Builders of machine tools need a motor for feed axes: an industrial AC servo motor of 2.9 kW that bolts to a slide's gearbox or ballscrew housing and turns the screw through a keyed coupling or pulley. It reverses all day, holds position at standstill and works among coolant and chips. Its inverter sits in a cabinet and provides the stop functions. The axes need no holding brake.

We expect to sell 5,000 a year. It is a middle-priced product: cost matters, but not ahead of reliability. Processes and suppliers are open.

The seal at the shaft opening wears. A fitter must be able to change it on the bench without opening the winding space or losing the position reference.

**Fixed interfaces**

| Interface | Size |
|---|---|
| Mounting face | 180 mm square, four 13.5 mm holes on a 200 mm circle, pilot 114.3 h7 x 3.2 mm |
| Shaft end | 35 mm, tip 79 mm from the face, key 10 x 8 x 60, M12 thread 25 mm deep |
| Customer's plugs | MIL-DTL-5015, 22-22 for power and 20-29 for feedback |
| Inverter | three-phase 200 V, 24 A continuous, 56 A peak; 5 V serial feedback |

**Targets and limits**

| Property | Target |
|---|---|
| Continuous torque | 18.6 N m at 1500 rpm |
| Peak torque | 45.1 N m |
| Top speed | 3000 rpm |
| Cogging, peak to peak | at most 0.5 N m |
| Shaft load | 1470 N across, 5 mm from the tip; 490 N inward |
| Bearing life under that load, 1500 rpm | at least 10,000 h |
| Position feedback | at least 100,000 steps a turn |
| Protection | IP67, except at the shaft opening |
| Surroundings | 0 to 40 °C |
| Length over all | at most 300 mm |
| Height above shaft axis | at most 155 mm |
| Mass | at most 20 kg |

## Design

## What the shaft load and the inverter settle

The side load acts 74 mm in front of the mounting face. With bearing centres 26.5 and 141 mm behind it, the rear bearing takes 1470 × 100.5 / 114.5 = 1.29 kN and the front one 2.76 kN. The front bearing therefore decides the life. The 490 N inward is 0.18 of its side load, and would shorten the life only from about 0.22.

The inverter fixes the winding. 18.6 N m from 24 A asks for 0.78 N m/A with the magnets hot, and 45.1 N m from 56 A for 0.81, so I aim for about 0.92 cold. At 3000 rpm that gives 0.92 / 3 × 314 × √3 = 167 V between lines, which leaves room under 200 V.

## Main choices

| Question | Option | Verdict |
|---|---|---|
| Winding | Distributed, in a closed ring | Loses: end turns of about 30 mm by estimate, against 11; more copper that makes no torque |
| | One coil a tooth, closed ring | Loses: only 2 mm stays between finished coils, no room for a winding needle |
| | One coil a tooth, twelve separate segments | Chosen |
| Magnets | Arcs of even thickness | Lose: the field steps sharply at their edges, which raises cogging |
| | Crowned blocks | Chosen |
| Frame | Die-cast | Loses: 1° of draft over 129 mm is 2.3 mm of bore to cut away, into porous metal |
| | Extruded, open at both ends | Chosen |
| Front bearing | 6207, about 25.7 kN | Loses: (25.7 / 2.76)³ million turns is 9,000 h |
| | 6209, about 31.5 kN | Chosen: about 16,500 h |
| Rear bearing seat | Straight in aluminium | Loses: a 62 mm bore outgrows the ring by about 0.04 mm in 60 K |
| | Steel sleeve | Chosen |

The length adds up from the tip: 79 of shaft, 18 of flange, 129 of frame, 8 of rear bracket and 45 of encoder space make 279 mm. The front bearing's hub reaches in between the coil ends, which saves length.

## Torque from 82 mm of iron

Twelve teeth face eight poles. Each coil has 31 turns of 1.6 mm wire, and a phase is two parallel strings of two coils. With an estimated 1.77 mWb a tooth, 62 turns link 0.110 Wb, and 1.5 × 4 × 0.110 × √2 gives 0.93 N m/A. At 24 A each wire carries 12 A, or 6 A/mm².

The magnets are NdFeB, 28 mm wide, 6.5 thick in the middle and about 5.2 at the edges. The crown widens the air gap toward each edge; I estimate 0.33 N m of cogging. A glass band brings the rotor to 96 mm in a 98 mm bore, so 1 mm of air stays. At 3000 rpm a 104 g magnet pulls outward with 0.104 × 0.044 × 314² = 450 N, about 0.2 MPa on its glue even without the band.

## Holding a segmented ring in aluminium

The frame is heated to 180 °C, the stator lowered in with epoxy, and the joint cured at 130 °C. The aluminium outgrows the steel by 0.00185 mm/K on 162 mm. Cooling by 110 K makes the seat 0.2 mm tight; at 100 °C it is still 0.05 tight. Peak torque asks only 0.013 MPa of the bond (45.1 N m over 0.081 m and 0.0417 m²).

This grip pulls the frame's ends out of round. So both end faces and both 162.5 mm spigot seats are finished afterwards, true to the stator's bore, with the winding masked.

## Shaft, bearings and their load path

At the root of the 35 mm end the bending is 1470 × 71 = 104 N m on 4,210 mm³: 25 MPa. A notch factor of 3, there or at the keyway's end, makes that 75 MPa, reversing at every turn; C45 endures about 250. Peak torque adds only 5 MPa of shear. The key's flank in the shaft sees 2,580 N on 60 × 3.8 mm, or 11 MPa.

The front bearing is held both ways. An inward push goes through the circlip and inner ring to a retainer on four M5 screws, clamped at about 2 kN each, against 490 N. The rear 6206 floats against a 150 N wave spring, so the frame can grow more than the shaft.

The rear bearing's load tilts the frame on the flange with 1.29 kN × 123 mm = 159 N m. On the four M8 screws that adds at most 870 N, far below their clamp load.

## Keeping coolant out

O-rings of 3 mm cord in 2.35 mm grooves seal both spigots with 22% squeeze. Gaskets close the cable pedestal, encoder cover and receptacles. The retainer screws pass into the housing, so each has an O-ring; other outside screws end in blind holes. The lip seal runs on a hardened 45 mm track at 7 m/s. It lies behind its own cover, and the bearing stays clamped when that comes off.

## Position feedback and wiring

The bought 17-bit encoder has its own bearings and sits on a 9 mm 1:10 taper. A bare disc would have to keep its gap while frame and shaft grow apart by about 0.1 mm. A leaf coupling stops the housing turning and lets it follow the shaft; slots in the leaf set the zero.

A ring-shaped circuit board on the rear insulators joins all 24 tails and makes the star point. Three 3.5 mm² leads rise from it through a rubber bush into the pedestal. They and the earth lead lie in loops there, so the receptacle lifts 50 mm for soldering. The encoder's harness folds, so its cover also comes 50 mm off before unplugging.

## Pieces at 5,000 a year

| Piece | Material | Process and its demand on shape |
|---|---|---|
| Frame | aluminium 6063-T6 | extruded, machined: one section throughout, with fins and corner notches for the mounting bolts |
| Flange, rear bracket, bearing cover, encoder cover, pedestal | aluminium A380 | die-cast: draft, cored thick places, stock on turned seats |
| Stator and rotor sheets | electrical steel M400-50A | stamped, stacked into bonded packs |
| Shaft | steel C45 | turned, milled, hardened at the seal, ground |
| Bearing sleeve | steel C45 | turned; bored once pressed in |
| Balance rings | brass C360 | turned |
| Bearing retainer | mild steel S235 | stamped, tapped, zinc plated |
| Tooth insulators | PBT-GF30 V0 | injection moulded |
| Slot liners | PET | creased film, cut to length |
| Coils | copper | wound on single segments |
| Connection board | FR4 | etched, six layers |
| Flat gaskets; lead bush | rubber NBR | die-cut; moulded |
| Rating plate | PET | die-cut, self-adhesive |

Bearings, seals, magnets, encoder, receptacles and screws are bought.

## Building it and changing the seal

Segments are wound, closed into a ring, soldered to the board, varnished and shrunk into the frame. The rotor is built up with its front bearing and flange, then guided into the stator. The rear bracket follows, then pedestal and wiring, then the encoder and its cover, and last the rating plate and key.

For a new seal the fitter removes four M5 screws and the front cover. Winding space and encoder stay closed.

## Check against the brief

| Target | Verdict |
|---|---|
| Fixed interfaces | Met: 180 mm square, four 13.5 mm holes on 200, pilot 114.3 h7 × 3.2; shaft 35, tip at 79, key 10 × 8 × 60, M12 25 deep; receptacles 22-22 and 20-29; three-phase 200 V winding and 5 V serial encoder for the inverter |
| 18.6 N m continuous, 0 to 40 °C | To be tested: about 20.4 expected with hot magnets |
| 45.1 N m peak | To be tested: about 50.4 cold, 46.5 hot by estimate |
| 3000 rpm | 167 V of 200 V at no load; torque there to be tested |
| Cogging 0.5 N m | To be tested; 0.33 estimated |
| Shaft load | Met: 75 MPa at the shaft's notches, of about 250; 490 N on 8 kN of clamp |
| 10,000 h | Met: about 16,500 h front, 38,000 h rear |
| 100,000 steps | Met: 131,072 |
| IP67 | To be tested by dust and immersion |
| 300 mm long | Met: 279 |
| 155 mm high | Met: 140 |
| 20 kg | Met: about 19.3 |
| Seal change | Met: only the front cover comes off |
| Middle price | Not costed: quotes and assembly time have to be added up before release |

The winding has no temperature sensor, so the inverter must judge overload from current. At standstill one phase can carry 24 × √2 = 34 A steadily, so the inverter's overload trip gets a limit of its own for standstill: 24 / √2 = 17 A steadily. No phase then carries more than 24 A, and the hot motor holds about 17 × 20.4 / 24 = 14.4 N m. A heat run in that state must confirm the limit before release. The brief names no holding torque, so the buyer has yet to say whether this is enough.

Another risk stays open: finishing the frame with the stator inside can leave chips in the winding. The masks and the cleaning have to be worked out, and trial stators must then pass a high-voltage test.

## Iron enough for hot magnets

With hot magnets, 74 mm of iron would give about 18.4 N m continuous, 0.2 short, and 42 N m peak, 3.1 short. So the iron is 82 mm long: 18.4 × 82 / 74 = 20.4 N m continuous and 42 × 82 / 74 = 46.5 N m peak. This leaves less voltage for torque at 3000 rpm.

design.py (build123d, millimetres) builds the pieces and their assembly, and ends with product, the parts list, where each made piece names the folder of its shop programs. Its other words: bodies: what moves as one, the first standing still; joins: how the copies of a body hold; joints: a tree, each at 0 in the pose drawn; cables: drawn only; order: each copy with the way it comes from, and how far; show: about six seconds of the product at work; stands: false if it is held, hung or bolted down; mounted: what a wall, door or bench holds; part_of: the larger machine; yearly: how many are made in a year; spec: the ratings, loads, sizes and flows of such a product; drives: what moves each axis. Part 1 of 2:

FILE: design.py
"""AC servo motor, 2.9 kW at 1500 rpm, 180 mm flange, optical serial encoder, no brake."""
from functools import cache
from math import copysign, cos, radians, sin, sqrt, tan

from build123d import *


# Stations (names in _X) lie along the shaft, from the mounting face. Angles run from +y over the top.
# Round pieces have their axis along their own z, and their own y points up in the motor.
AXIS_Z = 90
STOCK = 0.6  # left on a die casting where it is machined
SKIM = 0.25  # left on a seat that is finished after a press or shrink fit
SLIP = 0.1  # off the diameter of the bearing cover's pilot
GASKET_T, GASKET_GAP = 1, 0.8  # flat gaskets, free and squeezed
CLEAR = {3: 3.4, 4: 4.5, 5: 5.5, 8: 9}
PITCH = {3: 0.5, 4: 0.7, 5: 0.8, 8: 1.25, 12: 1.75}
WASHER_T = {4: 1.2, 8: 2}  # DIN 7980

# Front flange: the 180 mm servo flange, pilot 114.3 h7, four holes of 13.5 on a 200 circle
FLANGE_W, FLANGE_T, FLANGE_DIAGONAL, FLANGE_BLEND = 180, 18, 230, 22
MOUNT_PCD, MOUNT_D, PILOT_D, PILOT_H = 200, 13.5, 114.3, 3.2
RELIEF_R, RELIEF_DEPTH = (62, 76), 0.5
TIE_PCD, TIE_ANGLE, TIE_L, TIE_SINK_D, TIE_SINK, TIE_THREAD = 184, 60, 25, 15, 9, 19
RECESS_D, RECESS_X = 107, -7.5
FLANGE_WEB, FLANGE_WALL, RIM_WALL, RIB_T, RIBS = 5, 4, 3.3, 3, 8
SPIGOT_H, SPIGOT_IN_R, ORING_CORD, GROOVE_W, GROOVE_DEPTH, GROOVE_LAND = 8, 76, 3, 4, 2.35, 2
HUB_R, HUB_BOSS_R, SHOULDER_D, LIP_D, ORING_BORE = 47, 4.4, 76, 58, 157

# Bearings and seal: bore, outside, width
FRONT_BEARING, FRONT_BEARING_X = (45, 85, 19), -36  # 6209
REAR_BEARING, REAR_BEARING_X = (30, 62, 16), -149  # 6206
SEAL = (45, 62, 7)
CLIP_T, CLIP_GROOVE_D, CLIP_GROOVE_W = 1.75, 42.5, 1.85  # DIN 471, 45 mm
WAVE_ROOM, WAVE_SQUEEZE = 2, 0.2
# The rear bearing floats in a steel sleeve, which stays tight in the bracket to a rise of 100 K.
# Pressing closes the sleeve to a taper, so it goes in with stock and is then bored to its play, true to the bracket's spigot.
SLEEVE_D, SLEEVE_PRESS, SLEEVE_PLAY, SLEEVE_LIP_D, SLEEVE_LIP_T = 68, 0.07, 0.02, 50, 1.5
CLAMP_GAP = 0.3  # even the narrowest bearing stands proud of its hub, so the retainer bears on the ring

# Bearing cover and retainer
CAP_T, CAP_D, CAP_PILOT_H, CAP_POCKET_R, CAP_POCKET_DEPTH = 10, 105.6, 2.5, (38.5, 49.5), 7
CAP_WELLS, CAP_BORE = ((70, 5), (56, 8)), 47  # diameter and depth of each step
CAP_PCD, CAP_SINK_D, CAP_SINK = 94, 9.5, 8.5  # JIS B 1001 counterbore for M5
CAP_SCREW_L, CAP_THREAD = 10, 10  # blind in the flange, so the cover comes off alone for a new seal
RETAINER_SCREW_L, RETAINER_SINK, LOW_HEAD = 30, 3.7, (3.5, 3)  # DIN 7984 heads (height, key) under the cover
SHANK_CORD, SHANK_GLAND = 1, (6.5, 1.4)  # an O-ring on each screw's plain shank shuts its hole
RETAINER_T, RETAINER_D, RETAINER_LOBE_R = 5, 94, 5.2

# Frame
FRAME_L, FRAME_W, SIDE_W, NOTCH_R, SHELL_R = 129, 178, 108, 86, 85.5
FINS, FIN_T, SHALLOW = (0, 6.5, 13.5, 21, 28.5, 36.5, 44.5, 52.5), 2.4, 1.2
TOP_GROOVE_AT, TOP_GROOVE_W, TOP_GROOVE_DEPTH, BAND = 31, 3.5, 4, (35, 49)
SERRATION, SERRATION_W, SERRATION_DEPTH = 1.5, 1.1, 0.5
FRAME_BORE, STATOR_SEAT_D = 160, 162
# Shrinking pulls the frame's ends out of round, so their faces and spigot seats are turned with the stator in, true to its bore.
SPIGOT_D, SPIGOT_SEAT_L = STATOR_SEAT_D + 2 * SKIM, 9
LEAD_SLOT, LEAD_STEP, BUSH_DEPTH = (26, 5.5), 4.8, 4
LEAD_D = 3  # 3.5 mm2: strands 2.4 across under 0.3 of ETFE
LEAD_BEND = 3 * LEAD_D
FRAME_X = -FLANGE_T - FRAME_L
TOP_Z = AXIS_Z + FRAME_W / 2
PLATE, PLATE_X = (36, 26, 0.3), -53

# Stator: twelve segments, each a bonded pack of laminations that is wound by itself
SHEET, SHEETS, STACK_X = 0.5, 164, -125
STACK = SHEET * SHEETS
# The ring is shrunk and bonded into the frame. The epoxy cures at 130 C and fills the gap that is open at that heat, so the seat is
# 0.2 tight when cold and still 0.05 tight in a frame at 100 C. The peak torque asks 0.013 MPa of the bond.
STATOR_SHRINK = 0.09  # steel to aluminium, without the epoxy
TEETH, STATOR_BORE, TOOTH_W, SHOE_BACK, SLOT_FLOOR, SLOT_MOUTH, SLOT_R = 12, 98, 16, 53, 71, 4, 1
STATOR_ANGLE, TOOTH_STEP = 105, 360 / TEETH  # the first tooth; a joint of two segments lies under the lead slot
TONGUE_AT, TONGUE_R, TONGUE_PLAY = 77.3, 1.3, 0.02
PEG_AT, PEG_HOLE, PEG_L = 75, 3, 3.5
LINER_T, LINER_LEGS = 0.5, (5.5, 10.3)  # along the shoe, along the yoke
LINER_LAP = 2.5  # past each end of the stack, on the insulator: 3 mm of creepage from wire to iron
WIRE, ENAMEL, WIRE_PITCH, WIRE_BEND, LAYERS = 1.6, 0.025, 1.7, 2.6, (10, 8, 8, 5)  # 2 mm stay between two coils
SADDLE_H, SADDLE_WALL = LINER_LAP + WIRE_BEND - WIRE_PITCH / 2, 1.8
CHEEK_H, CHEEK_T, CHEEK_W, APRON = 12, 1.3, (26, 28), (6.5, 0.9)
TURN_SIDE = TOOTH_W / 2 + LINER_T + WIRE_PITCH / 2
INNER_TURN = SHOE_BACK + LINER_T + WIRE_PITCH / 2

# Connection board, on the rear insulators
BOARD_D, BOARD_BORE, BOARD_T, TAIL_HOLE, LEAD_HOLE, TAIL_PROUD = 148, 103, 1.6, 1.9, 2.6, 1
LEAD_PCD, LEAD_LEVEL = 140, 2  # the leads leave the board between the coils, and the frame this far behind the stack

# Rotor: eight surface magnets under a glass band
# The crowned magnets thin toward their edges, which keeps cogging to 0.33 N m from peak to peak, 1.8% of the rated torque.
POLES, CORE_D, CORE_BORE, MAGNET_W, MAGNET_T, MAGNET_CROWN, BAND_T, GLUE = 8, 82, 48, 28, 6.5, 28, 0.5, 0.05
NIB_W, NIB_H, VENT_D, VENT_PCD, TAB_W, TAB_H = 3.3, 1, 4, 64, 6, 2
CORE_SHRINK = 0.06
RING_D, RING_HUB_D, RING_T, RING_HUB_H, RING_BORE = 73, 56, 3, 1, CORE_BORE - 0.03  # brass grows more than the shaft

# Shaft: 35 mm end, DIN 6885 B key 10 x 8, tapped M12
SHAFT_D, TIP_X, ROOT_X, KEY, KEYWAY_DEPTH, KEY_ANGLE, TIP_THREAD = 35, 79, 3, (10, 8, 60), 5, 113, 25
SEAL_TRACK_X = (RECESS_X - SEAL[2] + 1.5, RECESS_X + 1.5)  # hardened under the lip
KEYWAY_W, KEY_CHAMFER = KEY[0] - 0.03, 0.5  # P9
KEYWAY_L = KEY[2] + KEY[0] / 2  # its round end lies behind the key's square one
BEARING_FIT = 0.01  # k5
COLLAR_D, REAR_SHOULDER_D, NECK_D = 54, 37, 24
TAPER_X, TAPER_D, TAPER_L, TAPER, STUB_THREAD = -160, 9, 10, 0.1, 10  # the servo encoders' 9 mm taper, 1:10
COLLAR_X = STACK_X + STACK + RING_T + RING_HUB_H
CORE_END_X = STACK_X - RING_T - RING_HUB_H - 0.5

# Rear bracket
BRACKET_T, BRACKET_PAD_T, BRACKET_PAD = 6, 10, 17
BRACKET_WEB, BRACKET_FACE, BRACKET_RIB_H, REAR_HUB_R, NECK_HOLE = 2, 8, 3.5, 38, 25
ENCODER_RING_D, ENCODER_RING_H, POST_PCD, POST_R, POST_H = 75, 2.5, 61, 4, 7
ENCODER_X = FRAME_X - BRACKET_FACE

# Encoder cover
END_X, COVER_R, COVER_WALL, TOWER_W, TOWER_ROOF = -200, 43, 3, 40, 5.5
COVER_FIN_R, COVER_FIN_T, COVER_FIN_EDGE, COVER_FIN_STEP, COVER_FINS = 46.5, 3.4, 0.8, 10, 27
COVER_DRAFT, COVER_EDGE, TOWER_STOCK = 1, 1, 1
COVER_PCD, EAR_R, EAR_T, EAR_PAD_R, COVER_SCREW_L = 104, 6.5, 5, 4.5, 12  # an ear takes in the feet of the fins beside it
COVER_ANGLES = (45, 135, 235, 305)  # the lower screws stand closer, so the cover fits one way only
TOWER_RIB, TOWER_THREAD = (5.5, 8.5), 5.5  # ribs in the roof's corners keep the receptacle's screw holes blind
COVER_X = ENCODER_X - GASKET_GAP

# Encoder: a closed unit with its own bearings, on the shaft's taper; heights from the bracket's face
ENCODER_D, ENCODER_H, LEAF_T, LEAF_W, LEAF_SWING = 48, (8.5, 35), 0.4, 14, 8  # slots in the leaf turn its zero to the magnets
HUB_D, HUB_H, HUB_SEAT_H, JACK_THREAD = 14, 5.5, 18.5, (10, 13)  # an M10 bolt on the loosened centre screw pushes it off the taper
SOCKET_AT, SOCKET_H, WASHER = 13, 6, (3.2, 7, 0.5)

# Pedestal, about the power receptacle's axis
PEDESTAL_BACK, PEDESTAL_FRONT, PEDESTAL_W, SKIRT_H, PEDESTAL_TOP = 22, 32, 52, 12, 41
PEDESTAL_WALL, OPENING_D, FOOT_R, FOOT_H, EARTH_AT = 3, 34, 4, 5, 5.5
FRONT_FOOT, REAR_FOOT = (9, 8.8), (-10.5, 7)  # unlike pairs, so the pedestal fits one way only

# MIL-DTL-5015 box receptacles, waterproof: MS3102 22-22P (1 3/8-18 UNEF) and MS3102 20-29P (1 1/4-18 UNEF)
POWER = dict(x=-123, top=140, thread=34.9, bore=31, plate=41, holes=31.75, barrel=31.75, pin=3.6, sunk=3)
SIGNAL = dict(x=-179, top=88, thread=31.75, bore=28, plate=38, holes=29.36, barrel=28.6, pin=1.6, sunk=6)
SHELL_H, SHELL_PLATE_T, SHELL_PITCH, BARREL_L, INSERT_H, CUP_L, BEAD = 19.5, 2.5, 1.41, 7, 5, 4, 0.6
POWER_PIN_ANGLES = (135, 45, 315, 225)  # A, B, C, D, clockwise from the key: U, V, W, earth
POWER_PIN_R, GASKET_PROUD = 6.8, 0.5
PEDESTAL_H = POWER["top"] - SHELL_H - SHELL_PLATE_T - 2 * GASKET_GAP - FRAME_W / 2
TOWER_H = SIGNAL["top"] - SHELL_H - SHELL_PLATE_T - GASKET_GAP

BASE = (Align.CENTER, Align.CENTER, Align.MIN)
HANG = (Align.CENTER, Align.CENTER, Align.MAX)


def polar(r, angle):
    return r * cos(radians(angle)), r * sin(radians(angle))


def circle_of(pcd, count, start):
    return [polar(pcd / 2, start + 360 * k / count) for k in range(count)]


def square_of(x, y):
    return [(x, y), (-x, y), (-x, -y), (x, -y)]


def lean(depth, draft):
    return abs(depth) * tan(radians(draft))


MOUNT_HOLES = circle_of(MOUNT_PCD, 4, 45)
TIE_HOLES = circle_of(TIE_PCD, 4, TIE_ANGLE)
CAP_HOLES = circle_of(CAP_PCD, 4, 45)
RETAINER_HOLES = circle_of(CAP_PCD, 4, 0)
COVER_HOLES = [polar(COVER_PCD / 2, angle) for angle in COVER_ANGLES]
COVER_FIN_ANGLES = [270 + COVER_FIN_STEP * (k - (COVER_FINS - 1) / 2) for k in range(COVER_FINS)]
POSTS = circle_of(POST_PCD, 2, 0)
FEET = [(x, side * y) for (x, y), side in ((FRONT_FOOT, 1), (REAR_FOOT, 1), (REAR_FOOT, -1), (FRONT_FOOT, -1))]
TOOTH_ANGLES = [STATOR_ANGLE + TOOTH_STEP * k for k in range(TEETH)]
LEAD_ANGLES = [90 + TOOTH_STEP * k for k in (-1, 0, 1)]
LEAD_HOLES = [polar(LEAD_PCD / 2, angle) for angle in LEAD_ANGLES]
SIGNAL_PINS = [(0, 0), *circle_of(10, 5, 0), *circle_of(20, 11, 0)]
POWER_PINS = [polar(POWER_PIN_R, angle) for angle in POWER_PIN_ANGLES]
POWER_HOLES = square_of(POWER["holes"] / 2, POWER["holes"] / 2)
SIGNAL_HOLES = square_of(SIGNAL["holes"] / 2, SIGNAL["holes"] / 2)


def half_section(points, radius=0):
    """Half of a round piece's section, from (r, z) corners."""
    with BuildSketch(Plane.XZ) as sketch:
        with BuildLine():
            if radius:
                FilletPolyline(points, radius=radius, close=True)
            else:
                Polyline(points, close=True)
        make_face()
    return sketch.sketch


def sharp(sketch):
    """The corners of a sketch, without the points where its edges run on smoothly."""
    ends = [(edge @ t, edge % t) for edge in sketch.edges() for t in (0, 1)]
    ways = lambda v: [way for point, way in ends if (point - Vector(v)).length < 1e-4]
    return [v for v in sketch.vertices() if ways(v)[0].cross(ways(v)[-1]).length > 0.05]


def drafted_round(r, z0, z1, draft):
    """Section of a boss or core pin that has radius r at z0 and narrows toward z1."""
    return half_section([(0, z0), (r, z0), (r - lean(z1 - z0, draft), z1), (0, z1)])


def pin(r, z0, z1, draft):
    with BuildPart() as part:
        revolve(drafted_round(r, z0, z1, draft), Axis.Z)
    return part.part


def rib(r0, r1, z0, z1, thickness, draft):
    """A radial rib along x that is thickest at z0."""
    with BuildPart() as part:
        with BuildSketch(Plane.XY.offset(z0)):
            with Locations(((r0 + r1) / 2, 0)):
                Rectangle(r1 - r0, thickness)
        extrude(amount=z1 - z0, taper=draft)
    return part.part


def spigot_profile(face, way):
    """A frame spigot with its O-ring groove and lead-in, from the seat face outward. It fits without play, H7/k6."""
    r = SPIGOT_D / 2
    steps = [(r, 0), (r, GROOVE_LAND), (r - GROOVE_DEPTH, GROOVE_LAND), (r - GROOVE_DEPTH, GROOVE_LAND + GROOVE_W),
             (r, GROOVE_LAND + GROOVE_W), (r, SPIGOT_H - 0.6), (r - 0.6, SPIGOT_H), (SPIGOT_IN_R - 1, SPIGOT_H)]
    return [(radius, face + way * h) for radius, h in steps]


# ---------------------------------------------------------------- housing

def flange_outline():
    with BuildSketch() as sketch:
        Rectangle(FLANGE_W, FLANGE_W)
        Circle(FLANGE_DIAGONAL / 2, mode=Mode.INTERSECT)
        fillet(sketch.vertices(), FLANGE_BLEND)
    return sketch.sketch


def flange_pocket():
    """The rim is cored from behind, between its screw bosses"""
    with BuildSketch() as sketch:
        Rectangle(FLANGE_W - 2 * RIM_WALL, FLANGE_W - 2 * RIM_WALL)
        Circle(FLANGE_DIAGONAL / 2 - FLANGE_WALL - 1, mode=Mode.INTERSECT)
        Circle(STATOR_SEAT_D / 2 + 1.2, mode=Mode.SUBTRACT)
        with Locations(MOUNT_HOLES):
            Circle(MOUNT_D / 2 + FLANGE_WALL, mode=Mode.SUBTRACT)
        with Locations(TIE_HOLES):
            Circle(TIE_SINK_D / 2 + 2.8, mode=Mode.SUBTRACT)
        fillet(sharp(sketch), 1.2)
    with BuildPart() as part:
        extrude(sketch.faces()[0].moved(Pos(Z=-FLANGE_T - STOCK)), FLANGE_T + STOCK - FLANGE_WEB, taper=2.6)
    return part.part


@cache
def flange_casting():
    back, hub_end, spigot_end = -FLANGE_T - STOCK, FRONT_BEARING_X + CLAMP_GAP - STOCK, -FLANGE_T - SPIGOT_H - STOCK
    floor, shoulder = RECESS_X + STOCK, FRONT_BEARING_X + FRONT_BEARING[2] - STOCK
    step, step_r = RECESS_X - FLANGE_WALL, RECESS_D / 2 + FLANGE_WALL
    with BuildPart() as part:
        extrude(Plane.XY.offset(back) * flange_outline(), FLANGE_T + 2 * STOCK, taper=1.2)
        revolve(drafted_round(PILOT_D / 2 + STOCK + 0.1, 0, PILOT_H + STOCK, 3), Axis.Z)
        revolve(drafted_round(SPIGOT_D / 2 + STOCK + 0.1, back, spigot_end, 2), Axis.Z)
        revolve(half_section([(RELIEF_R[0], -RELIEF_DEPTH), (RELIEF_R[1], -RELIEF_DEPTH), (RELIEF_R[1] + 0.4, 1),
                              (RELIEF_R[0] - 0.4, 1)]), Axis.Z, mode=Mode.SUBTRACT)
        revolve(drafted_round(HUB_R + 2, step, hub_end, 0), Axis.Z)
        # the dish behind the face, round the bearing hub
        revolve(half_section([(HUB_R, hub_end), (HUB_R + lean(hub_end - step, 2), step), (step_r, step), (step_r + 0.5, -FLANGE_WEB),
                              (SPIGOT_IN_R + 0.1, -FLANGE_WEB), (SPIGOT_IN_R + 1.2, hub_end)], [0, *[1.5] * 4, 0]), Axis.Z, mode=Mode.SUBTRACT)
        with PolarLocations(0, RIBS):
            add(rib(HUB_R - 2, SPIGOT_IN_R + 2, -FLANGE_WEB + 1, -FLANGE_T - 3, RIB_T + 1, 2.2))
        with Locations(RETAINER_HOLES):
            add(pin(HUB_BOSS_R + lean(hub_end - step, 2), step, hub_end, 2))
            add(pin(CAP_SINK_D / 2 + 2.5, step, step - 3, 4))
        with Locations(CAP_HOLES):
            add(pin(HUB_BOSS_R + 1, step, RECESS_X - CAP_THREAD - 5.5, 2))
        # cored bores: cover recess and seal from the front, bearing from behind
        revolve(drafted_round(RECESS_D / 2 - 0.3, PILOT_H + STOCK, floor, 3), Axis.Z, mode=Mode.SUBTRACT)
        revolve(drafted_round(LIP_D / 2 - 0.5 + lean(shoulder - floor, 3), floor, shoulder, 3), Axis.Z, mode=Mode.SUBTRACT)
        revolve(drafted_round(FRONT_BEARING[1] / 2 - 0.25, hub_end, shoulder, 2.2), Axis.Z, mode=Mode.SUBTRACT)
        revolve(half_section([(35, 0), (35.8, step - 1), (40.7, step - 1), (41.5, 0)], [0, 1, 1, 0]), Axis.Z, mode=Mode.SUBTRACT)
        with PolarLocations(0, 4):
            add(flange_pocket(), mode=Mode.SUBTRACT)
        ring = STATOR_SEAT_D / 2 + 1.5  # a groove joins the pockets behind the counterbores
        revolve(half_section([(ring, back), (ring + 0.45, -TIE_SINK - 2.5), (ring + 2.85, -TIE_SINK - 2.5), (ring + 3.3, back)], [0, 0.8, 0.8, 0]),
                Axis.Z, mode=Mode.SUBTRACT)
        with Locations(MOUNT_HOLES):
            add(pin(MOUNT_D / 2 - 0.25, STOCK, back, 2.2), mode=Mode.SUBTRACT)
        with Locations(CAP_HOLES):
            add(pin(1.9, floor, RECESS_X - CAP_THREAD, 3), mode=Mode.SUBTRACT)
        with Locations(RETAINER_HOLES):
            add(pin(CAP_SINK_D / 2 - 0.25, floor, floor - RETAINER_SINK, 5), mode=Mode.SUBTRACT)
            add(pin(CLEAR[5] / 2 - 0.1, floor - RETAINER_SINK, back, 3.6), mode=Mode.SUBTRACT)
            add(pin(CLEAR[5] / 2 - 0.1, hub_end, back, 2.5), mode=Mode.SUBTRACT)
        with Locations(TIE_HOLES):
            add(pin(TIE_SINK_D / 2 + 0.2, STOCK, -TIE_SINK, 3.2), mode=Mode.SUBTRACT)
            add(pin(CLEAR[8] / 2 - 0.25, -TIE_SINK, back, 3), mode=Mode.SUBTRACT)
    return part.part


def flange_front_profile():
    """Turned from the front: face and pilot, then cover recess and seal bore."""
    pilot, recess, seal = PILOT_D / 2 - 0.01, RECESS_D / 2, SEAL[1] / 2
    outside = [(recess - 2, PILOT_H), (pilot - 0.5, PILOT_H), (pilot, PILOT_H - 0.5), (pilot, 0), (FLANGE_DIAGONAL / 2 + 1, 0)]
    inside = [(recess + 0.4, PILOT_H), (recess, PILOT_H - 0.4), (recess, RECESS_X), (seal + 0.5, RECESS_X), (seal, RECESS_X - 0.5),
              (seal, RECESS_X - SEAL[2]), (LIP_D / 2 - 1, RECESS_X - SEAL[2])]
    return outside, inside


def flange_bore_profile():
    r, end, shoulder = FRONT_BEARING[1] / 2, FRONT_BEARING_X + CLAMP_GAP, FRONT_BEARING_X + FRONT_BEARING[2]
    return [(r + 0.6, end), (r, end + 0.6), (r, shoulder), (SHOULDER_D / 2, shoulder), (SHOULDER_D / 2, shoulder + 1),
            (LIP_D / 2, shoulder + 1), (LIP_D / 2, RECESS_X - SEAL[2] + 1)]


@cache
def make_front_flange():
    outside, inside = flange_front_profile()
    bore, spigot, far = flange_bore_profile(), spigot_profile(-FLANGE_T, -1), FLANGE_DIAGONAL / 2 + 1
    with BuildPart() as part:
        add(flange_casting())
        revolve(half_section([*outside, (far, 9), (outside[0][0], 9)]), Axis.Z, mode=Mode.SUBTRACT)
        revolve(half_section([(0, PILOT_H), *inside, (0, inside[-1][1])]), Axis.Z, mode=Mode.SUBTRACT)
        revolve(half_section([(far, -FLANGE_T), *spigot, (spigot[-1][0], -40), (far, -40)]), Axis.Z, mode=Mode.SUBTRACT)
        revolve(half_section([(0, -40), (60, -40), (60, bore[0][1]), *bore, (0, bore[-1][1])]), Axis.Z, mode=Mode.SUBTRACT)
        with Locations(MOUNT_HOLES):
            Hole(MOUNT_D / 2)
        with Locations(TIE_HOLES):
            Hole(CLEAR[8] / 2)
        with Locations([(x, y, RECESS_X) for x, y in RETAINER_HOLES]):
            CounterBoreHole(CLEAR[5] / 2, CAP_SINK_D / 2, RETAINER_SINK)
            Hole(SHANK_GLAND[0] / 2, RETAINER_SINK + SHANK_GLAND[1])
        with Locations([(x, y, RECESS_X) for x, y in CAP_HOLES]):
            Hole(5 / 2, CAP_THREAD)
            Hole((5 - PITCH[5]) / 2, CAP_THREAD + 3 * PITCH[5])
    return part.part


def bearing_cover_pockets():
    """A ring groove, parted by four ribs and the four screw bosses."""
    (inner, outer), floor, slope = CAP_POCKET_R, CAP_T - CAP_POCKET_DEPTH, lean(CAP_POCKET_DEPTH, 4)
    with BuildPart() as part:
        revolve(half_section([(inner, CAP_T), (inner + slope, floor), (outer - slope, floor), (outer, CAP_T)]), Axis.Z)
        with PolarLocations(0, 4):
            add(rib(inner - 2, outer + 2, floor, CAP_T, RIB_T + 2 * slope, 4), mode=Mode.SUBTRACT)
        with PolarLocations(0, 4, 45):
            add(rib(inner - 2, CAP_PCD / 2, floor, CAP_T, 3 * RIB_T + 2 * slope, 4), mode=Mode.SUBTRACT)
        with Locations(CAP_HOLES):
            add(pin(CAP_SINK_D / 2 + 2.4 + slope, floor, CAP_T, 4), mode=Mode.SUBTRACT)
    return part.part


@cache
def bearing_cover_casting():
    with BuildPart() as part:
        revolve(drafted_round(CAP_D / 2 + lean(CAP_T, 2), 0, CAP_T, 2), Axis.Z)
        revolve(drafted_round(RECESS_D / 2 + STOCK, -STOCK, CAP_PILOT_H, 3), Axis.Z)
        for d, depth in CAP_WELLS:
            revolve(drafted_round(d / 2, CAP_T, CAP_T - depth, 4), Axis.Z, mode=Mode.SUBTRACT)
        revolve(drafted_round(CAP_BORE / 2 - 0.2, CAP_T, -STOCK, 3), Axis.Z, mode=Mode.SUBTRACT)
        add(bearing_cover_pockets(), mode=Mode.SUBTRACT)
        with Locations(CAP_HOLES):
            add(pin(CAP_SINK_D / 2 - 0.25, CAP_T, CAP_T - CAP_SINK + 0.3, 3.5), mode=Mode.SUBTRACT)
            add(pin(CLEAR[5] / 2 - 0.2, CAP_T - CAP_SINK + 0.3, -STOCK, 6.5), mode=Mode.SUBTRACT)
    return part.part


def bearing_cover_profile():
    r = (RECESS_D - SLIP) / 2
    return [(CAP_BORE / 2 - 2, 0), (r - 0.4, 0), (r, 0.4), (r, CAP_PILOT_H + 0.5)]


@cache
def make_bearing_cover():
    turned = bearing_cover_profile()
    with BuildPart() as part:
        add(bearing_cover_casting())
        revolve(half_section([*turned, (60, turned[-1][1]), (60, -2), (turned[0][0], -2)]), Axis.Z, mode=Mode.SUBTRACT)
        Hole(CAP_BORE / 2)
        with Locations([(x, y, CAP_T) for x, y in CAP_HOLES]):
            CounterBoreHole(CLEAR[5] / 2, CAP_SINK_D / 2, CAP_SINK)
    return part.part


def retainer_outline():
    with BuildSketch() as sketch:
        Circle(RETAINER_D / 2)
        with Locations(RETAINER_HOLES):
            Circle(RETAINER_LOBE_R)
        fillet(sketch.vertices(), 4)
    return sketch.sketch


@cache
def make_retainer():
    """Clamps the front bearing's outer ring against the flange's shoulder, with 2 kN a screw"""
    with BuildPart() as part:
        extrude(retainer_outline(), RETAINER_T)
        Hole(SHOULDER_D / 2)
        with Locations(RETAINER_HOLES):
            Hole(5 / 2)
    return part.part


NOTCH = NOTCH_R * sqrt(2) - SIDE_W / 2  # where a corner's diagonal meets the sides


def cross_outline():
    """The outline that frame and rear bracket share: the corners make room for the mounting bolts."""
    with BuildSketch() as sketch:
        Rectangle(FRAME_W, SIDE_W)
        Rectangle(SIDE_W, FRAME_W)
        with PolarLocations(0, 4):
            Polygon((0, 0), (NOTCH, SIDE_W / 2), (SIDE_W / 2, NOTCH), align=None)
    return sketch.sketch


def serrations(start, end, turn):
    """Places of the fine grooves along one face, whose outward normal is y turned by turn."""
    start, end = Vector(start), Vector(end)
    count, way = int((end - start).length / SERRATION) + 1, (end - start).normalized()
    return [Location((start + end) / 2 + way * SERRATION * (k - (count - 1) / 2), turn) for k in range(count)]


@cache
def frame_section():
    half, side = FRAME_W / 2, SIDE_W / 2
    fins = sorted({way * y for y in FINS for way in (1, -1)})
    over_screw = -FINS[-3]
    with BuildSketch() as grooves:
        for low, high in zip(fins, fins[1:]):
            with PolarLocations(0, 2), Locations((half, (low + high) / 2)):
                Rectangle(2 * (SHALLOW if high <= over_screw else half / 3), high - low - FIN_T)
        Circle(SHELL_R, mode=Mode.SUBTRACT)
        with Locations(square_of(TOP_GROOVE_AT, half)):
            Rectangle(TOP_GROOVE_W, 2 * TOP_GROOVE_DEPTH)
    notch = [*serrations((NOTCH + 1.5, side), (half - 1.5, side), 0), *serrations((side, NOTCH + 1.5), (side, half - 1.5), -90),
             *serrations((NOTCH - 1.2, side + 1.2), (side + 1.2, NOTCH - 1.2), -45)]
    bands = [*serrations((BAND[0], half), (BAND[1], half), 0), *serrations((-BAND[0], half), (-BAND[1], half), 0)]
    with BuildSketch() as sketch:
        add(cross_outline())
        add(grooves.sketch, mode=Mode.SUBTRACT)
        fillet(sketch.vertices(), 0.5)
        with Locations([Rot(Z=a) * p for a in (0, 90, 180, 270) for p in notch], [Rot(Z=a) * p for a in (0, 180) for p in bands]):
            Polygon((0, -SERRATION_DEPTH), (0.6 * SERRATION_W, 0.1), (-0.6 * SERRATION_W, 0.1), align=None, mode=Mode.SUBTRACT)
        Circle(FRAME_BORE / 2, mode=Mode.SUBTRACT)
    return sketch.sketch


def frame_seat(diameter, depth):
    """A turned seat, from the frame's end inward, with a lead-in for the stator or the O-ring."""
    r = diameter / 2
    return [(r + 0.7, 0), (r, 1.5), (r, depth), (FRAME_BORE / 2 - 1, depth)]


STATOR_SEAT_L = -FLANGE_T - STACK_X
LEAD_SLOT_X = STACK_X - LEAD_LEVEL
LEAD_SLOT_AT = LEAD_SLOT_X - FRAME_X
FRAME_TOP_HOLES = [(y, POWER["x"] + x - FRAME_X) for x, y in [*FEET, (EARTH_AT, 0)]]


@cache
def make_frame():
    rear = frame_seat(SPIGOT_D, SPIGOT_SEAT_L)
    stator, front = ([(r, FRAME_L - z) for r, z in seat] for seat in (frame_seat(STATOR_SEAT_D, STATOR_SEAT_L), rear))
    top = Plane.XZ.offset(-FRAME_W / 2)
    with BuildPart() as part:
        extrude(frame_section(), FRAME_L)
        for seat in (stator, front, rear):
            revolve(half_section([*seat, (seat[-1][0], seat[0][1])]), Axis.Z, mode=Mode.SUBTRACT)
        with Locations([(x, y, z) for x, y in TIE_HOLES for z in (0, FRAME_L)]):
            Cylinder(8 / 2, 2 * TIE_THREAD, mode=Mode.SUBTRACT)
            Cylinder((8 - 1.2) / 2, 2 * (TIE_THREAD + 4), mode=Mode.SUBTRACT)
        with BuildSketch(top):  # lead slot, pedestal and earth threads
            with Locations((0, LEAD_SLOT_AT)):
                SlotOverall(*LEAD_SLOT)
            with Locations(FRAME_TOP_HOLES):
                Circle(4 / 2)
        extrude(amount=15, mode=Mode.SUBTRACT)
    return part.part


@cache
def make_lead_bush():
    """Keeps the three leads off the slot's edges, and grips them"""
    length, width = LEAD_SLOT
    with BuildPart() as part:
        with BuildSketch():
            SlotOverall(length + 0.6, width + 0.6, rotation=90)
        extrude(amount=-BUSH_DEPTH, taper=2)
        with BuildSketch():
            SlotOverall(length + 5, width, rotation=90)
        extrude(amount=GASKET_GAP)
        with GridLocations(0, LEAD_STEP, 1, 3):
            Hole(LEAD_D / 2)
    return part.part


def cover_outline(radius, width):
    """The keyhole outline of the encoder cover: a round body under a square tower."""
    with BuildSketch() as sketch:
        Circle(radius)
        Rectangle(width, TOWER_H + TOWER_STOCK, align=(Align.CENTER, Align.MIN))
        fillet(sketch.vertices().group_by(Axis.Y)[-2], 2)
    return sketch.sketch


def cover_room():
    with BuildSketch() as sketch:
        Circle(COVER_R - COVER_WALL)
        Rectangle(TOWER_W - 2 * COVER_WALL, TOWER_H - TOWER_RIB[1], align=(Align.CENTER, Align.MIN))
        Rectangle(TOWER_W - 2 * (COVER_WALL + TOWER_RIB[0]), TOWER_H - TOWER_ROOF, align=(Align.CENTER, Align.MIN))
        fillet(sharp(sketch), 1.3)
    return sketch.sketch


EARS = [Rot(Z=angle) * Pos(COVER_PCD / 2 - 5) for angle in COVER_ANGLES]


def cover_foot():
    with BuildSketch() as sketch:
        Circle(COVER_FIN_R + 0.5)
        Rectangle(TOWER_W + 1, TOWER_H + 1, align=(Align.CENTER, Align.MIN))
        with Locations(EARS):
            SlotCenterToCenter(10, 2 * (EAR_PAD_R + 1))
        fillet(sharp(sketch), 1.5)
    return sketch.sketch


SLEEVE_X = REAR_BEARING_X - WAVE_ROOM - SLEEVE_LIP_T
SLEEVE_L = SLEEVE_LIP_T + WAVE_ROOM + REAR_BEARING[2] + 1


@cache
def bracket_casting():
    hub_end = SLEEVE_X + SLEEVE_L - FRAME_X
    floor, ring = SLEEVE_X - FRAME_X + STOCK, -BRACKET_FACE - ENCODER_RING_H
    with BuildPart() as part:
        with BuildSketch(Plane.XY.offset(STOCK)) as plate:
            add(cross_outline())
            fillet(plate.vertices(), 1.5)
        extrude(amount=-BRACKET_PAD_T - STOCK, taper=2)
        with BuildSketch(Plane.XY.offset(-BRACKET_PAD_T - 1)):  # all but the four screw pads
            Rectangle(FRAME_W + 20, FRAME_W + 20)
            with PolarLocations(0, 4), Locations((FRAME_W / 2 - BRACKET_PAD / 2 + 2, -SIDE_W / 2 + BRACKET_PAD / 2 - 2)):
                RectangleRounded(BRACKET_PAD + 6, BRACKET_PAD + 3, 2, mode=Mode.SUBTRACT)
        extrude(amount=BRACKET_PAD_T + 1 - BRACKET_T, taper=4, mode=Mode.SUBTRACT)
        extrude(Plane.XY.offset(-BRACKET_T) * cover_foot(), BRACKET_T - BRACKET_FACE, taper=4)
        revolve(drafted_round(COVER_R - COVER_WALL - 0.15, -BRACKET_FACE, ring, 4), Axis.Z)
        revolve(drafted_round(ENCODER_RING_D / 2, ring, -BRACKET_FACE, 7), Axis.Z, mode=Mode.SUBTRACT)
        with Locations(POSTS):
            add(pin(POST_R, -BRACKET_FACE, -BRACKET_FACE - POST_H - STOCK, 2.5))
        revolve(drafted_round(SPIGOT_D / 2 + STOCK + 0.1, STOCK, SPIGOT_H + STOCK, 2), Axis.Z)
        revolve(drafted_round(REAR_HUB_R + 2, 0, hub_end, 0), Axis.Z)
        revolve(half_section([(REAR_HUB_R, hub_end), (REAR_HUB_R + lean(hub_end + BRACKET_WEB, 2.5), -BRACKET_WEB), (SPIGOT_IN_R - 0.5, -BRACKET_WEB),
                              (SPIGOT_IN_R + 0.5, hub_end)], [0, 1.5, 1.5, 0]), Axis.Z, mode=Mode.SUBTRACT)
        with Locations([Rot(Z=angle) for angle in (0, 90, 180, 270, *COVER_ANGLES)]):
            add(rib(REAR_HUB_R - 2, SPIGOT_IN_R + 2, -BRACKET_WEB, BRACKET_RIB_H, RIB_T + 0.5, 4.2))
        with Locations(COVER_HOLES):
            add(pin(4.5, -BRACKET_WEB, BRACKET_RIB_H, 4.2))
        revolve(drafted_round(SLEEVE_D / 2 - 0.25, hub_end, floor, 2.2), Axis.Z, mode=Mode.SUBTRACT)
        revolve(drafted_round(NECK_HOLE / 2 - 0.3, floor, ring, 4.5), Axis.Z, mode=Mode.SUBTRACT)
        with Locations(TIE_HOLES):
            add(pin(CLEAR[8] / 2 - 0.25, STOCK, -BRACKET_PAD_T, 3), mode=Mode.SUBTRACT)
    return part.part


def bracket_bore_profile():
    r, floor = SLEEVE_D / 2, SLEEVE_X - FRAME_X
    return [(r + 0.8, floor + SLEEVE_L), (r, floor + SLEEVE_L - 0.8), (r, floor), (NECK_HOLE / 2, floor), (NECK_HOLE / 2, -BRACKET_FACE - 1)]


COVER_THREAD, POST_THREAD = 7.5, 6


@cache
def make_rear_bracket():
    spigot, bore, post_top = spigot_profile(0, 1), bracket_bore_profile(), -BRACKET_FACE - POST_H
    with BuildPart() as part:
        add(bracket_casting())
        revolve(half_section([(110, 0), *spigot, (spigot[-1][0], 20), (110, 20)]), Axis.Z, mode=Mode.SUBTRACT)
        revolve(half_section([(0, bore[0][1]), *bore, (0, bore[-1][1])]), Axis.Z, mode=Mode.SUBTRACT)
        split(bisect_by=Plane.XY.offset(post_top), keep=Keep.TOP)
        with Locations(TIE_HOLES):
            Hole(CLEAR[8] / 2)
        for holes, face, d, depth in ((COVER_HOLES, -BRACKET_FACE, 4, COVER_THREAD), (POSTS, post_top, 3, POST_THREAD)):
            with Locations([(x, y, face) for x, y in holes]):
                Cylinder(d / 2, depth, align=BASE, mode=Mode.SUBTRACT)
                Cylinder((d - PITCH[d]) / 2, depth + 3 * PITCH[d], align=BASE, mode=Mode.SUBTRACT)
    return part.part


def bearing_sleeve_profile():
    r, bore = (SLEEVE_D + SLEEVE_PRESS) / 2, (REAR_BEARING[1] + SLEEVE_PLAY) / 2
    return ([(r - 0.3, SLEEVE_L), (r, SLEEVE_L - 0.3), (r, 1), (r - 0.6, 0)],
            [(bore + 0.6, SLEEVE_L), (bore, SLEEVE_L - 0.6), (bore, SLEEVE_LIP_T), (SLEEVE_LIP_D / 2, SLEEVE_LIP_T), (SLEEVE_LIP_D / 2, 0)])


@cache
def make_bearing_sleeve():
    """The rear bearing slides in it, and the wave spring bears on its lip"""
    outside, inside = bearing_sleeve_profile()
    with BuildPart() as part:
        revolve(half_section([*outside, *reversed(inside)]), Axis.Z)
    return part.part


COVER_L = COVER_X - END_X
SIGNAL_AT = COVER_X - SIGNAL["x"]
BARREL_HOLE, BARREL_HOLE_L = 29.5, TOWER_RIB[1] + 2.5  # the panel hole for shell size 20, through the roof and its ribs


def cover_fin():
    """Flat, drafted flanks and a rounded crest; its root lies in the cover's wall."""
    root = COVER_R - COVER_WALL + 1
    with BuildPart() as part:
        with BuildSketch(Plane.YZ.offset(root)):
            Trapezoid(COVER_FIN_T, COVER_L - COVER_WALL, 90 - COVER_DRAFT, align=(Align.CENTER, Align.MIN))
        extrude(amount=COVER_FIN_R + 1 - root)
        split(bisect_by=Plane((COVER_FIN_R, 0, 0), z_dir=(1, 0, lean(1, COVER_DRAFT))), keep=Keep.BOTTOM)
        fillet(part.faces().sort_by(Axis.X)[-1].edges().sort_by(SortBy.LENGTH)[-2:], COVER_FIN_EDGE)
    return part.part


@cache
def encoder_cover_casting():
    with BuildPart() as part:
        extrude(cover_outline(COVER_R, TOWER_W), COVER_L, taper=COVER_DRAFT)
        fillet(part.faces().sort_by(Axis.Z)[-1].edges().sort_by(Axis.Y)[:-1], COVER_EDGE)
        add([Rot(Z=angle) * cover_fin() for angle in COVER_FIN_ANGLES])
        with BuildSketch():
            with Locations(EARS):
                SlotCenterToCenter(10, 2 * EAR_R)
        extrude(amount=EAR_T, taper=2.5)
        extrude(cover_room(), COVER_L - COVER_WALL, taper=1.5, mode=Mode.SUBTRACT)
        with Locations(COVER_HOLES):  # the pads land on the bracket and limit the gasket's squeeze
            add(pin(EAR_PAD_R, 0, -GASKET_GAP, 8))
            add(pin(CLEAR[4] / 2 + 0.45, -GASKET_GAP, EAR_T, 4.5), mode=Mode.SUBTRACT)
    return part.part


@cache
def make_encoder_cover():
    with BuildPart() as part:
        add(encoder_cover_casting())
        split(bisect_by=Plane.XZ.offset(-TOWER_H), keep=Keep.TOP)
        with Locations(Location((0, TOWER_H, SIGNAL_AT), (-90, 0, 0))):
            Hole(BARREL_HOLE / 2, BARREL_HOLE_L)
        with Locations([Location((x, TOWER_H, SIGNAL_AT + z), (-90, 0, 0)) for x, z in SIGNAL_HOLES]):
            Hole(3 / 2, TOWER_THREAD)
            Hole((3 - PITCH[3]) / 2, TOWER_THREAD + 3 * PITCH[3])
    return part.part


@cache
def make_cover_gasket():
    with BuildPart() as part:
        with BuildSketch() as sketch:
            add(cover_outline(COVER_FIN_R + 0.5, TOWER_W + 1))
            fillet(sketch.vertices().group_by(Axis.Y)[-1], 2)
            add(cover_room(), mode=Mode.SUBTRACT)
        extrude(amount=GASKET_T)
    return part.part


def pedestal_level(z, inset, top=False):
    """The pedestal's outline at one height: the long base, or the square top."""
    with BuildSketch(Plane.XY.offset(z)) as sketch:
        if top:
            RectangleRounded(PEDESTAL_TOP - 2 * inset, PEDESTAL_TOP - 2 * inset, 1.5)
        else:
            with Locations(((PEDESTAL_FRONT - PEDESTAL_BACK) / 2, 0)):
                RectangleRounded(PEDESTAL_FRONT + PEDESTAL_BACK - 2 * inset, PEDESTAL_W - 2 * inset, 1.5)
    return sketch.sketch


def pedestal_opening():
    """The opening under the receptacle, down to the feet: the key reaches their screws through it."""
    return pin(OPENING_D / 2, PEDESTAL_H, FOOT_H, 2)


POWER_THREAD = 6


@cache
def pedestal_casting():
    roof = PEDESTAL_H - PEDESTAL_WALL
    with BuildPart() as room:
        loft([pedestal_level(0, PEDESTAL_WALL - 0.3), pedestal_level(SKIRT_H - 0.5, PEDESTAL_WALL + 0.3),
              pedestal_level(roof, PEDESTAL_WALL - 0.5, top=True)], ruled=True)
    with BuildPart() as ribs:  # each ties a foot to the side wall, and takes a screw of the receptacle
        for (x, y), (hole, _) in zip(FEET, POWER_HOLES):
            width = 8.6 if x > 0 else 14  # the rear ones fill their corners
            with BuildSketch(Plane.XY.offset(roof)) as sketch:
                with Locations((x, y)):
                    Circle(FOOT_R + 0.8)
                with Locations((hole + copysign(width / 2 - 4.3, x), copysign(REAR_FOOT[1] + 10, y))):
                    Rectangle(width, 24)
                fillet(sharp(sketch), 1.5)
            extrude(amount=-roof, taper=2)
        add(room.part, mode=Mode.INTERSECT)
    with BuildPart() as part:
        loft([pedestal_level(0, 0), pedestal_level(SKIRT_H, 0.4), pedestal_level(PEDESTAL_H, 0, top=True)], ruled=True)
        extrude(pedestal_level(0, -0.7), 2, taper=4)
        add(room.part, mode=Mode.SUBTRACT)
        add(ribs.part)
        with Locations(FEET):  # the feet land on the frame and limit the gasket's squeeze
            add(pin(FOOT_R - 0.15, 0, -GASKET_GAP, 8))
        add(pedestal_opening(), mode=Mode.SUBTRACT)
        with Locations(FEET):
            add(pin(CLEAR[4] / 2 + 0.35, -GASKET_GAP, FOOT_H, 4), mode=Mode.SUBTRACT)
    return part.part


@cache
def make_pedestal():
    with BuildPart() as part:
        add(pedestal_casting())
        with Locations([(x, y, PEDESTAL_H) for x, y in POWER_HOLES]):
            Hole(3 / 2, POWER_THREAD)
            Hole((3 - PITCH[3]) / 2, POWER_THREAD + 3 * PITCH[3])
    return part.part


@cache
def make_pedestal_gasket():
    with BuildPart() as part:
        with BuildSketch():
            add(pedestal_level(0, -1.2))
            add(pedestal_level(0, PEDESTAL_WALL), mode=Mode.SUBTRACT)
        extrude(amount=GASKET_T)
    return part.part


@cache
def make_rating_plate():
    with BuildPart() as part:
        with BuildSketch():
            RectangleRounded(*PLATE[:2], 1)
        extrude(amount=PLATE[2])
    return part.part


# ---------------------------------------------------------------- stator

@cache
def make_stator_lamination():
    """One tooth with its share of the yoke, along x. A tongue on one joint face enters the groove of the next segment."""
    half, outside = TOOTH_STEP / 2, (STATOR_SEAT_D + STATOR_SHRINK) / 2
    along, across = Vector(polar(1, half)), Vector(polar(1, half - 90))
    mouth = [along * r + across * SLOT_MOUTH / 2 for r in (STATOR_BORE / 2 - 2, (SHOE_BACK - SLOT_MOUTH / 2 * across.X) / along.X)]
    flank = [*mouth, Vector(SHOE_BACK, TOOTH_W / 2), Vector(SLOT_FLOOR, TOOTH_W / 2), along * SLOT_FLOOR / along.X, along * (outside + 5)]
    with BuildPart() as part:
        with BuildSketch():
            with BuildLine():
                FilletPolyline(*flank, *[(p.X, -p.Y) for p in reversed(flank)], radius=[0, 0, SLOT_R, SLOT_R, 0, 0, 0, 0, SLOT_R, SLOT_R, 0, 0], close=True)
            make_face()
            Circle(outside, mode=Mode.INTERSECT)
            Circle(STATOR_BORE / 2, mode=Mode.SUBTRACT)
            with Locations(polar(TONGUE_AT, half)):
                Circle(TONGUE_R)
            with Locations(polar(TONGUE_AT, -half)):
                Circle(TONGUE_R + TONGUE_PLAY, mode=Mode.SUBTRACT)
            with Locations((PEG_AT, 0)):
                Circle(PEG_HOLE / 2, mode=Mode.SUBTRACT)
        extrude(amount=SHEET)
    return part.part


LINER_L = STACK + 2 * LINER_LAP


@cache
def make_slot_liner():
    """A channel of film along one flank of a tooth: x across the flank, y away from it."""
    w = (SLOT_FLOOR - SHOE_BACK - LINER_T) / 2
    with BuildPart() as part:
        with BuildSketch():
            with BuildLine():
                FilletPolyline((-w, LINER_LEGS[0]), (-w, LINER_T / 2), (w, LINER_T / 2), (w, LINER_LEGS[1]), radius=SLOT_R - LINER_T / 2)
            trace(line_width=LINER_T)
        extrude(amount=LINER_L / 2, both=True)
    return part.part


@cache
def make_tooth_insulator():
    """Caps one end of a tooth: a saddle between two cheeks. They carry the slot's outline on, and the liners lap them."""
    length = SLOT_FLOOR - SHOE_BACK
    with BuildPart() as part:
        with BuildSketch(Plane.YZ.offset(SHOE_BACK - 0.5)) as saddle:
            Rectangle(TOOTH_W, SADDLE_H, align=(Align.CENTER, Align.MIN))
            fillet(saddle.vertices().group_by(Axis.Y)[-1], SADDLE_H - LINER_LAP)
        extrude(amount=length + 1)
        for x, width in zip((SHOE_BACK - CHEEK_T / 2, SLOT_FLOOR + CHEEK_T / 2), CHEEK_W):
            with BuildSketch(), Locations((x, 0)):
                RectangleRounded(CHEEK_T, width, 0.4)
            extrude(amount=CHEEK_H, taper=0.6)
        with BuildSketch(), Locations((SLOT_FLOOR + 0.5 + APRON[0] / 2, 0)):
            RectangleRounded(APRON[0], CHEEK_W[1] - 2, 1)
        extrude(amount=APRON[1])
        with BuildSketch(), Locations((SHOE_BACK + length / 2, 0)):
            RectangleRounded(length - 1, TOOTH_W - 2 * SADDLE_WALL, 1)
        extrude(amount=SADDLE_H - SADDLE_WALL, taper=2, mode=Mode.SUBTRACT)
        with Locations((PEG_AT, 0)):
            add(pin(PEG_HOLE / 2 - 0.05, 0, -PEG_L, 1))
    return part.part


def coil_corners():
    """The wire's way round a tooth that points along x: from the connection board, four layers, and back to the board."""
    turns, row, tail = [], -1, STACK / 2 + CHEEK_H + BOARD_T + TAIL_PROUD
    for layer, count in enumerate(LAYERS):
        for _ in range(count):
            row += (-1) ** layer
            turns.append((INNER_TURN + row * WIRE_PITCH, TURN_SIDE + layer * WIRE_PITCH, STACK / 2 + SADDLE_H + (layer + 0.5) * WIRE_PITCH))
    rears = [tail, *(end for _, _, end in turns[1:]), tail]
    return [Vector(p) for (x, side, end), before, after in zip(turns, rears, rears[1:])
            for p in ((x, -side, -before), (x, -side, end), (x, side, end), (x, side, -after))]


@cache
def make_coil():
    """Drawn over its enamel."""
    corners, edges = coil_corners(), []
    last = corners[0]
    for a, b, c in zip(corners, corners[1:], corners[2:]):
        into, out = (b - a).normalized(), (c - b).normalized()
        back = WIRE_BEND * tan(radians(into.get_angle(out)) / 2)
        edges += [Edge.make_line(last, b - into * back), Edge.make_tangent_arc(b - into * back, into, b + out * back)]
        last = b + out * back
    with BuildPart() as part:
        with BuildSketch(Plane(corners[0], z_dir=corners[1] - corners[0])):
            Circle(WIRE / 2 + ENAMEL)
        sweep(path=Wire([*edges, Edge.make_line(last, corners[-1])]))
    return part.part


# the first and the last tail of each coil, on the board
TAIL_HOLES = [[tuple(coil_corners()[end].rotate(Axis.Z, angle))[:2] for end in (0, -1)] for angle in TOOTH_ANGLES]


@cache
def make_connection_board():
    """Takes the 24 coil tails and the three leads; its buried copper joins them in star."""
    with BuildPart() as part:
        Cylinder(BOARD_D / 2, BOARD_T, align=BASE)
        Hole(BOARD_BORE / 2)
        with Locations([hole for pair in TAIL_HOLES for hole in pair]):
            Hole(TAIL_HOLE / 2)
        with Locations(LEAD_HOLES):
            Hole(LEAD_HOLE / 2)
    return part.part


# ---------------------------------------------------------------- rotor

def shaft_profile():
    """From the tip to the encoder's taper."""
    end, front, rear = SHAFT_D / 2, (FRONT_BEARING[0] + BEARING_FIT) / 2, (REAR_BEARING[0] + BEARING_FIT) / 2
    collar, core, shoulder, neck = COLLAR_D / 2, (CORE_BORE + CORE_SHRINK) / 2, REAR_SHOULDER_D / 2, NECK_D / 2
    seat, small = REAR_BEARING_X + REAR_BEARING[2], (TAPER_D - TAPER * TAPER_L) / 2
    return [(end - 1, TIP_X), (end, TIP_X - 1), (end, ROOT_X + 0.8), (end + 0.8, ROOT_X), (front - 0.6, ROOT_X), (front, ROOT_X - 1.5),
            (front, FRONT_BEARING_X), (collar, FRONT_BEARING_X), (collar, COLLAR_X), (core, COLLAR_X), (core, CORE_END_X),
            (core - 0.5, CORE_END_X - 1.5), (shoulder, CORE_END_X - 1.5), (shoulder, seat), (rear, seat), (rear, REAR_BEARING_X + 0.5),
            (rear - 0.5, REAR_BEARING_X - 0.5), (neck, REAR_BEARING_X - 0.5), (neck, TAPER_X + 2.5), (neck - 0.5, TAPER_X + 2),
            (TAPER_D / 2, TAPER_X + 2), (TAPER_D / 2, TAPER_X), (small + 0.02, TAPER_X - TAPER_L + 0.4), (small - 0.4, TAPER_X - TAPER_L)]


CLIP_X = FRONT_BEARING_X + FRONT_BEARING[2]
STUB_X = TAPER_X - TAPER_L

TAB_SLOT_X = STACK_X + STACK + TAB_W / 2  # where the slot for the laminations' tabs ends


@cache
def make_shaft():
    with BuildPart() as part:
        revolve(half_section([(0, TIP_X), *shaft_profile(), (0, STUB_X)]), Axis.Z)
        revolve(half_section([(CLIP_GROOVE_D / 2, CLIP_X), (30, CLIP_X), (30, CLIP_X + CLIP_GROOVE_W),
                              (CLIP_GROOVE_D / 2, CLIP_X + CLIP_GROOVE_W)]), Axis.Z, mode=Mode.SUBTRACT)
        with Locations((0, 0, TIP_X)):
            CounterSinkHole(12 / 2, 14 / 2, TIP_THREAD, 60)
            Hole(10.2 / 2, TIP_THREAD + 6)
        with Locations(Location((0, 0, STUB_X), (180, 0, 0))):
            CounterSinkHole(4 / 2, 5.5 / 2, STUB_THREAD, 60)
            Hole(3.3 / 2, STUB_THREAD + 3)
        with BuildSketch(Plane.YZ.offset(SHAFT_D / 2 - KEYWAY_DEPTH)):
            with Locations((0, TIP_X)):
                SlotOverall(2 * KEYWAY_L, KEYWAY_W, rotation=90)
        extrude(amount=KEY[1], mode=Mode.SUBTRACT)
        with BuildSketch(Plane.YZ.offset(CORE_BORE / 2 - TAB_H - 0.3)):
            with Locations((0, (TAB_SLOT_X + CORE_END_X - TAB_W) / 2)):
                SlotOverall(TAB_SLOT_X - CORE_END_X + TAB_W, TAB_W, rotation=90)
        extrude(amount=2 * TAB_H, mode=Mode.SUBTRACT)
    return part.part


@cache
def make_key():
    """Parallel key, cut square at both ends."""
    w, h, length = KEY
    with BuildPart() as part:
        with BuildSketch() as section:
            Rectangle(h, w, align=(Align.MIN, Align.CENTER))
            chamfer(section.vertices(), KEY_CHAMFER)
        extrude(amount=-length)
    return part.part


@cache
def make_rotor_lamination():
    """Nibs space the magnets, and the tab keeps the stack in line"""
    with BuildPart() as part:
        with BuildSketch() as sketch:
            Circle(CORE_D / 2)
            with PolarLocations(CORE_D / 2, POLES, 180 / POLES):
                RectangleRounded(2 * NIB_H, NIB_W, 0.3)
            Circle(CORE_BORE / 2, mode=Mode.SUBTRACT)
            with Locations((CORE_BORE / 2, 0)):
                RectangleRounded(2 * TAB_H, TAB_W - 0.2, 0.5)
            with PolarLocations(VENT_PCD / 2, POLES):
                Circle(VENT_D / 2, mode=Mode.SUBTRACT)
        extrude(amount=SHEET)
    return part.part


CROWN_AT = CORE_D / 2 + MAGNET_T - MAGNET_CROWN


@cache
def make_magnet():
    with BuildPart() as part:
        with BuildSketch():
            with Locations((CROWN_AT, 0)):
                Circle(MAGNET_CROWN)
            Rectangle(CORE_D, MAGNET_W, align=(Align.MIN, Align.CENTER), mode=Mode.INTERSECT)
            Circle((CORE_D + GLUE) / 2, mode=Mode.SUBTRACT)
        extrude(amount=STACK)
    return part.part


def sleeve(bore, outside, length):
    with BuildPart() as part:
        Cylinder(outside / 2, length, align=BASE)
        Hole(bore / 2)
    return part.part


@cache
def make_magnet_band():
    """Wound taut: it lies on the crowns, and runs straight between them."""
    with BuildPart() as part:
        for radius, mode in ((MAGNET_CROWN + BAND_T, Mode.ADD), (MAGNET_CROWN, Mode.SUBTRACT)):
            with BuildSketch() as sketch:
                RegularPolygon(CROWN_AT + radius / cos(radians(180 / POLES)), POLES)
                fillet(sketch.vertices(), radius)
            extrude(amount=STACK, mode=mode)
    return part.part


def balance_ring_profile():
    top = RING_T + RING_HUB_H
    outside = [(RING_HUB_D / 2 - 0.3, top), (RING_HUB_D / 2, top - 0.3), (RING_HUB_D / 2, RING_T), (RING_D / 2 - 0.3, RING_T),
               (RING_D / 2, RING_T - 0.3), (RING_D / 2, 0)]
    return outside, [(RING_BORE / 2 + 0.5, top), (RING_BORE / 2, top - 0.5), (RING_BORE / 2, 0.5), (RING_BORE / 2 + 0.5, 0)]


@cache
def make_balance_ring():
    """Shuts one end of the rotor stack, and takes the balancing putty"""
    outside, inside = balance_ring_profile()
    with BuildPart() as part:
        revolve(half_section([*outside, *reversed(inside)]), Axis.Z)
    return part.part


# ---------------------------------------------------------------- encoder

SOCKET = Location((0, ENCODER_D / 2, SOCKET_AT), (-90, 0, 0))
HUB_END_H = ENCODER_H[1] - 1


@cache
def make_encoder_body():
    """The housing, with the leaf that stops it turning and lets it follow the shaft, and the socket. Its inside isn't drawn"""
    low, high = ENCODER_H
    with BuildPart() as part:
        with Locations((0, 0, low)):
            Cylinder(ENCODER_D / 2, high - low, align=BASE)
        chamfer(part.edges().sort_by(Axis.Z)[-1], 1)
        with Locations((0, 0, POST_H)):
            Cylinder(HUB_D, low - POST_H, align=BASE)
        with BuildSketch(Plane.XY.offset(POST_H)):
            RectangleRounded(POST_PCD + 9, LEAF_W + 4, 4)
            for angle in (0, 180):
                SlotArc(CenterArc((0, 0), POST_PCD / 2, angle - LEAF_SWING, 2 * LEAF_SWING), CLEAR[3], mode=Mode.SUBTRACT)
        extrude(amount=LEAF_T)
        Hole(HUB_D / 2 + 0.02)
        with Locations((0, 0, SOCKET_AT)):
            Cylinder(HUB_D / 2 + 2.02, 4.04, mode=Mode.SUBTRACT)
        with Locations(SOCKET):
            Box(11.9, 4.5, 2 * SOCKET_H)
            with Locations((0, 0, 1.5)):
                Box(10.9, 3.5, SOCKET_H, align=BASE, mode=Mode.SUBTRACT)
                with Locations((0, 2)):
                    Box(5, 2, SOCKET_H, align=BASE, mode=Mode.SUBTRACT)
    return part.part


@cache
def make_encoder_shaft():
    r, big = HUB_D / 2, (TAPER_D - TAPER * (HUB_H + TAPER_X - ENCODER_X)) / 2
    floor, (jack, jack_l) = ENCODER_X - STUB_X + 1, JACK_THREAD
    outside = [(r, HUB_H), (r, SOCKET_AT - 2), (r + 2, SOCKET_AT - 2), (r + 2, SOCKET_AT + 2), (r, SOCKET_AT + 2), (r, HUB_END_H)]
    inside = [(jack / 2, HUB_END_H), (jack / 2, HUB_END_H - jack_l), (4, HUB_END_H - jack_l), (4, HUB_SEAT_H), (CLEAR[4] / 2, HUB_SEAT_H),
              (CLEAR[4] / 2, floor), (big - (floor - HUB_H) * TAPER / 2, floor), (big - 0.3 * TAPER / 2, HUB_H + 0.3), (big + 0.3, HUB_H)]
    with BuildPart() as part:
        revolve(half_section([*outside, *inside]), Axis.Z)
    return part.part


@cache
def make_harness_plug():
    with BuildPart() as part:
        Box(10.93, 3.53, SOCKET_H + 0.5, align=BASE)
        with Locations((0, 1.75)):
            Box(4.8, 1, SOCKET_H + 0.5, align=BASE)
        with Locations((0, 0, SOCKET_H - 1.4)):
            Box(11.9, 4.5, 1.9, align=BASE)
    return part.part


# ---------------------------------------------------------------- bought parts

def ball_track(bore, outside, width, play):
    """The room that the balls sweep."""
    with BuildPart() as part, Locations((0, 0, width / 2)):
        Torus((bore + outside) / 4, 0.15 * (outside - bore) + play)
    return part.part


@cache
def make_inner_ring(bore, outside, width):
    with BuildPart() as part:
        add(sleeve(bore, bore + 0.32 * (outside - bore), width))
        chamfer(part.edges().filter_by(GeomType.CIRCLE).group_by(SortBy.RADIUS)[0], 1)
        add(ball_track(bore, outside, width, 0.02), mode=Mode.SUBTRACT)
    return part.part


@cache
def make_outer_ring(bore, outside, width):
    """With the balls and both seals, which lie below the ring's faces, as one piece"""
    r0, r1, r2 = bore / 2 + 0.16 * (outside - bore) + 0.02, outside / 2 - 0.13 * (outside - bore), outside / 2
    with BuildPart() as part:
        revolve(half_section([(r0, 0.5), (r1, 0.5), (r1, 0), (r2 - 1, 0), (r2, 1), (r2, width - 1), (r2 - 1, width), (r1, width),
                              (r1, width - 0.5), (r0, width - 0.5)]), Axis.Z)
        add(ball_track(bore, outside, width, 0))
    return part.part
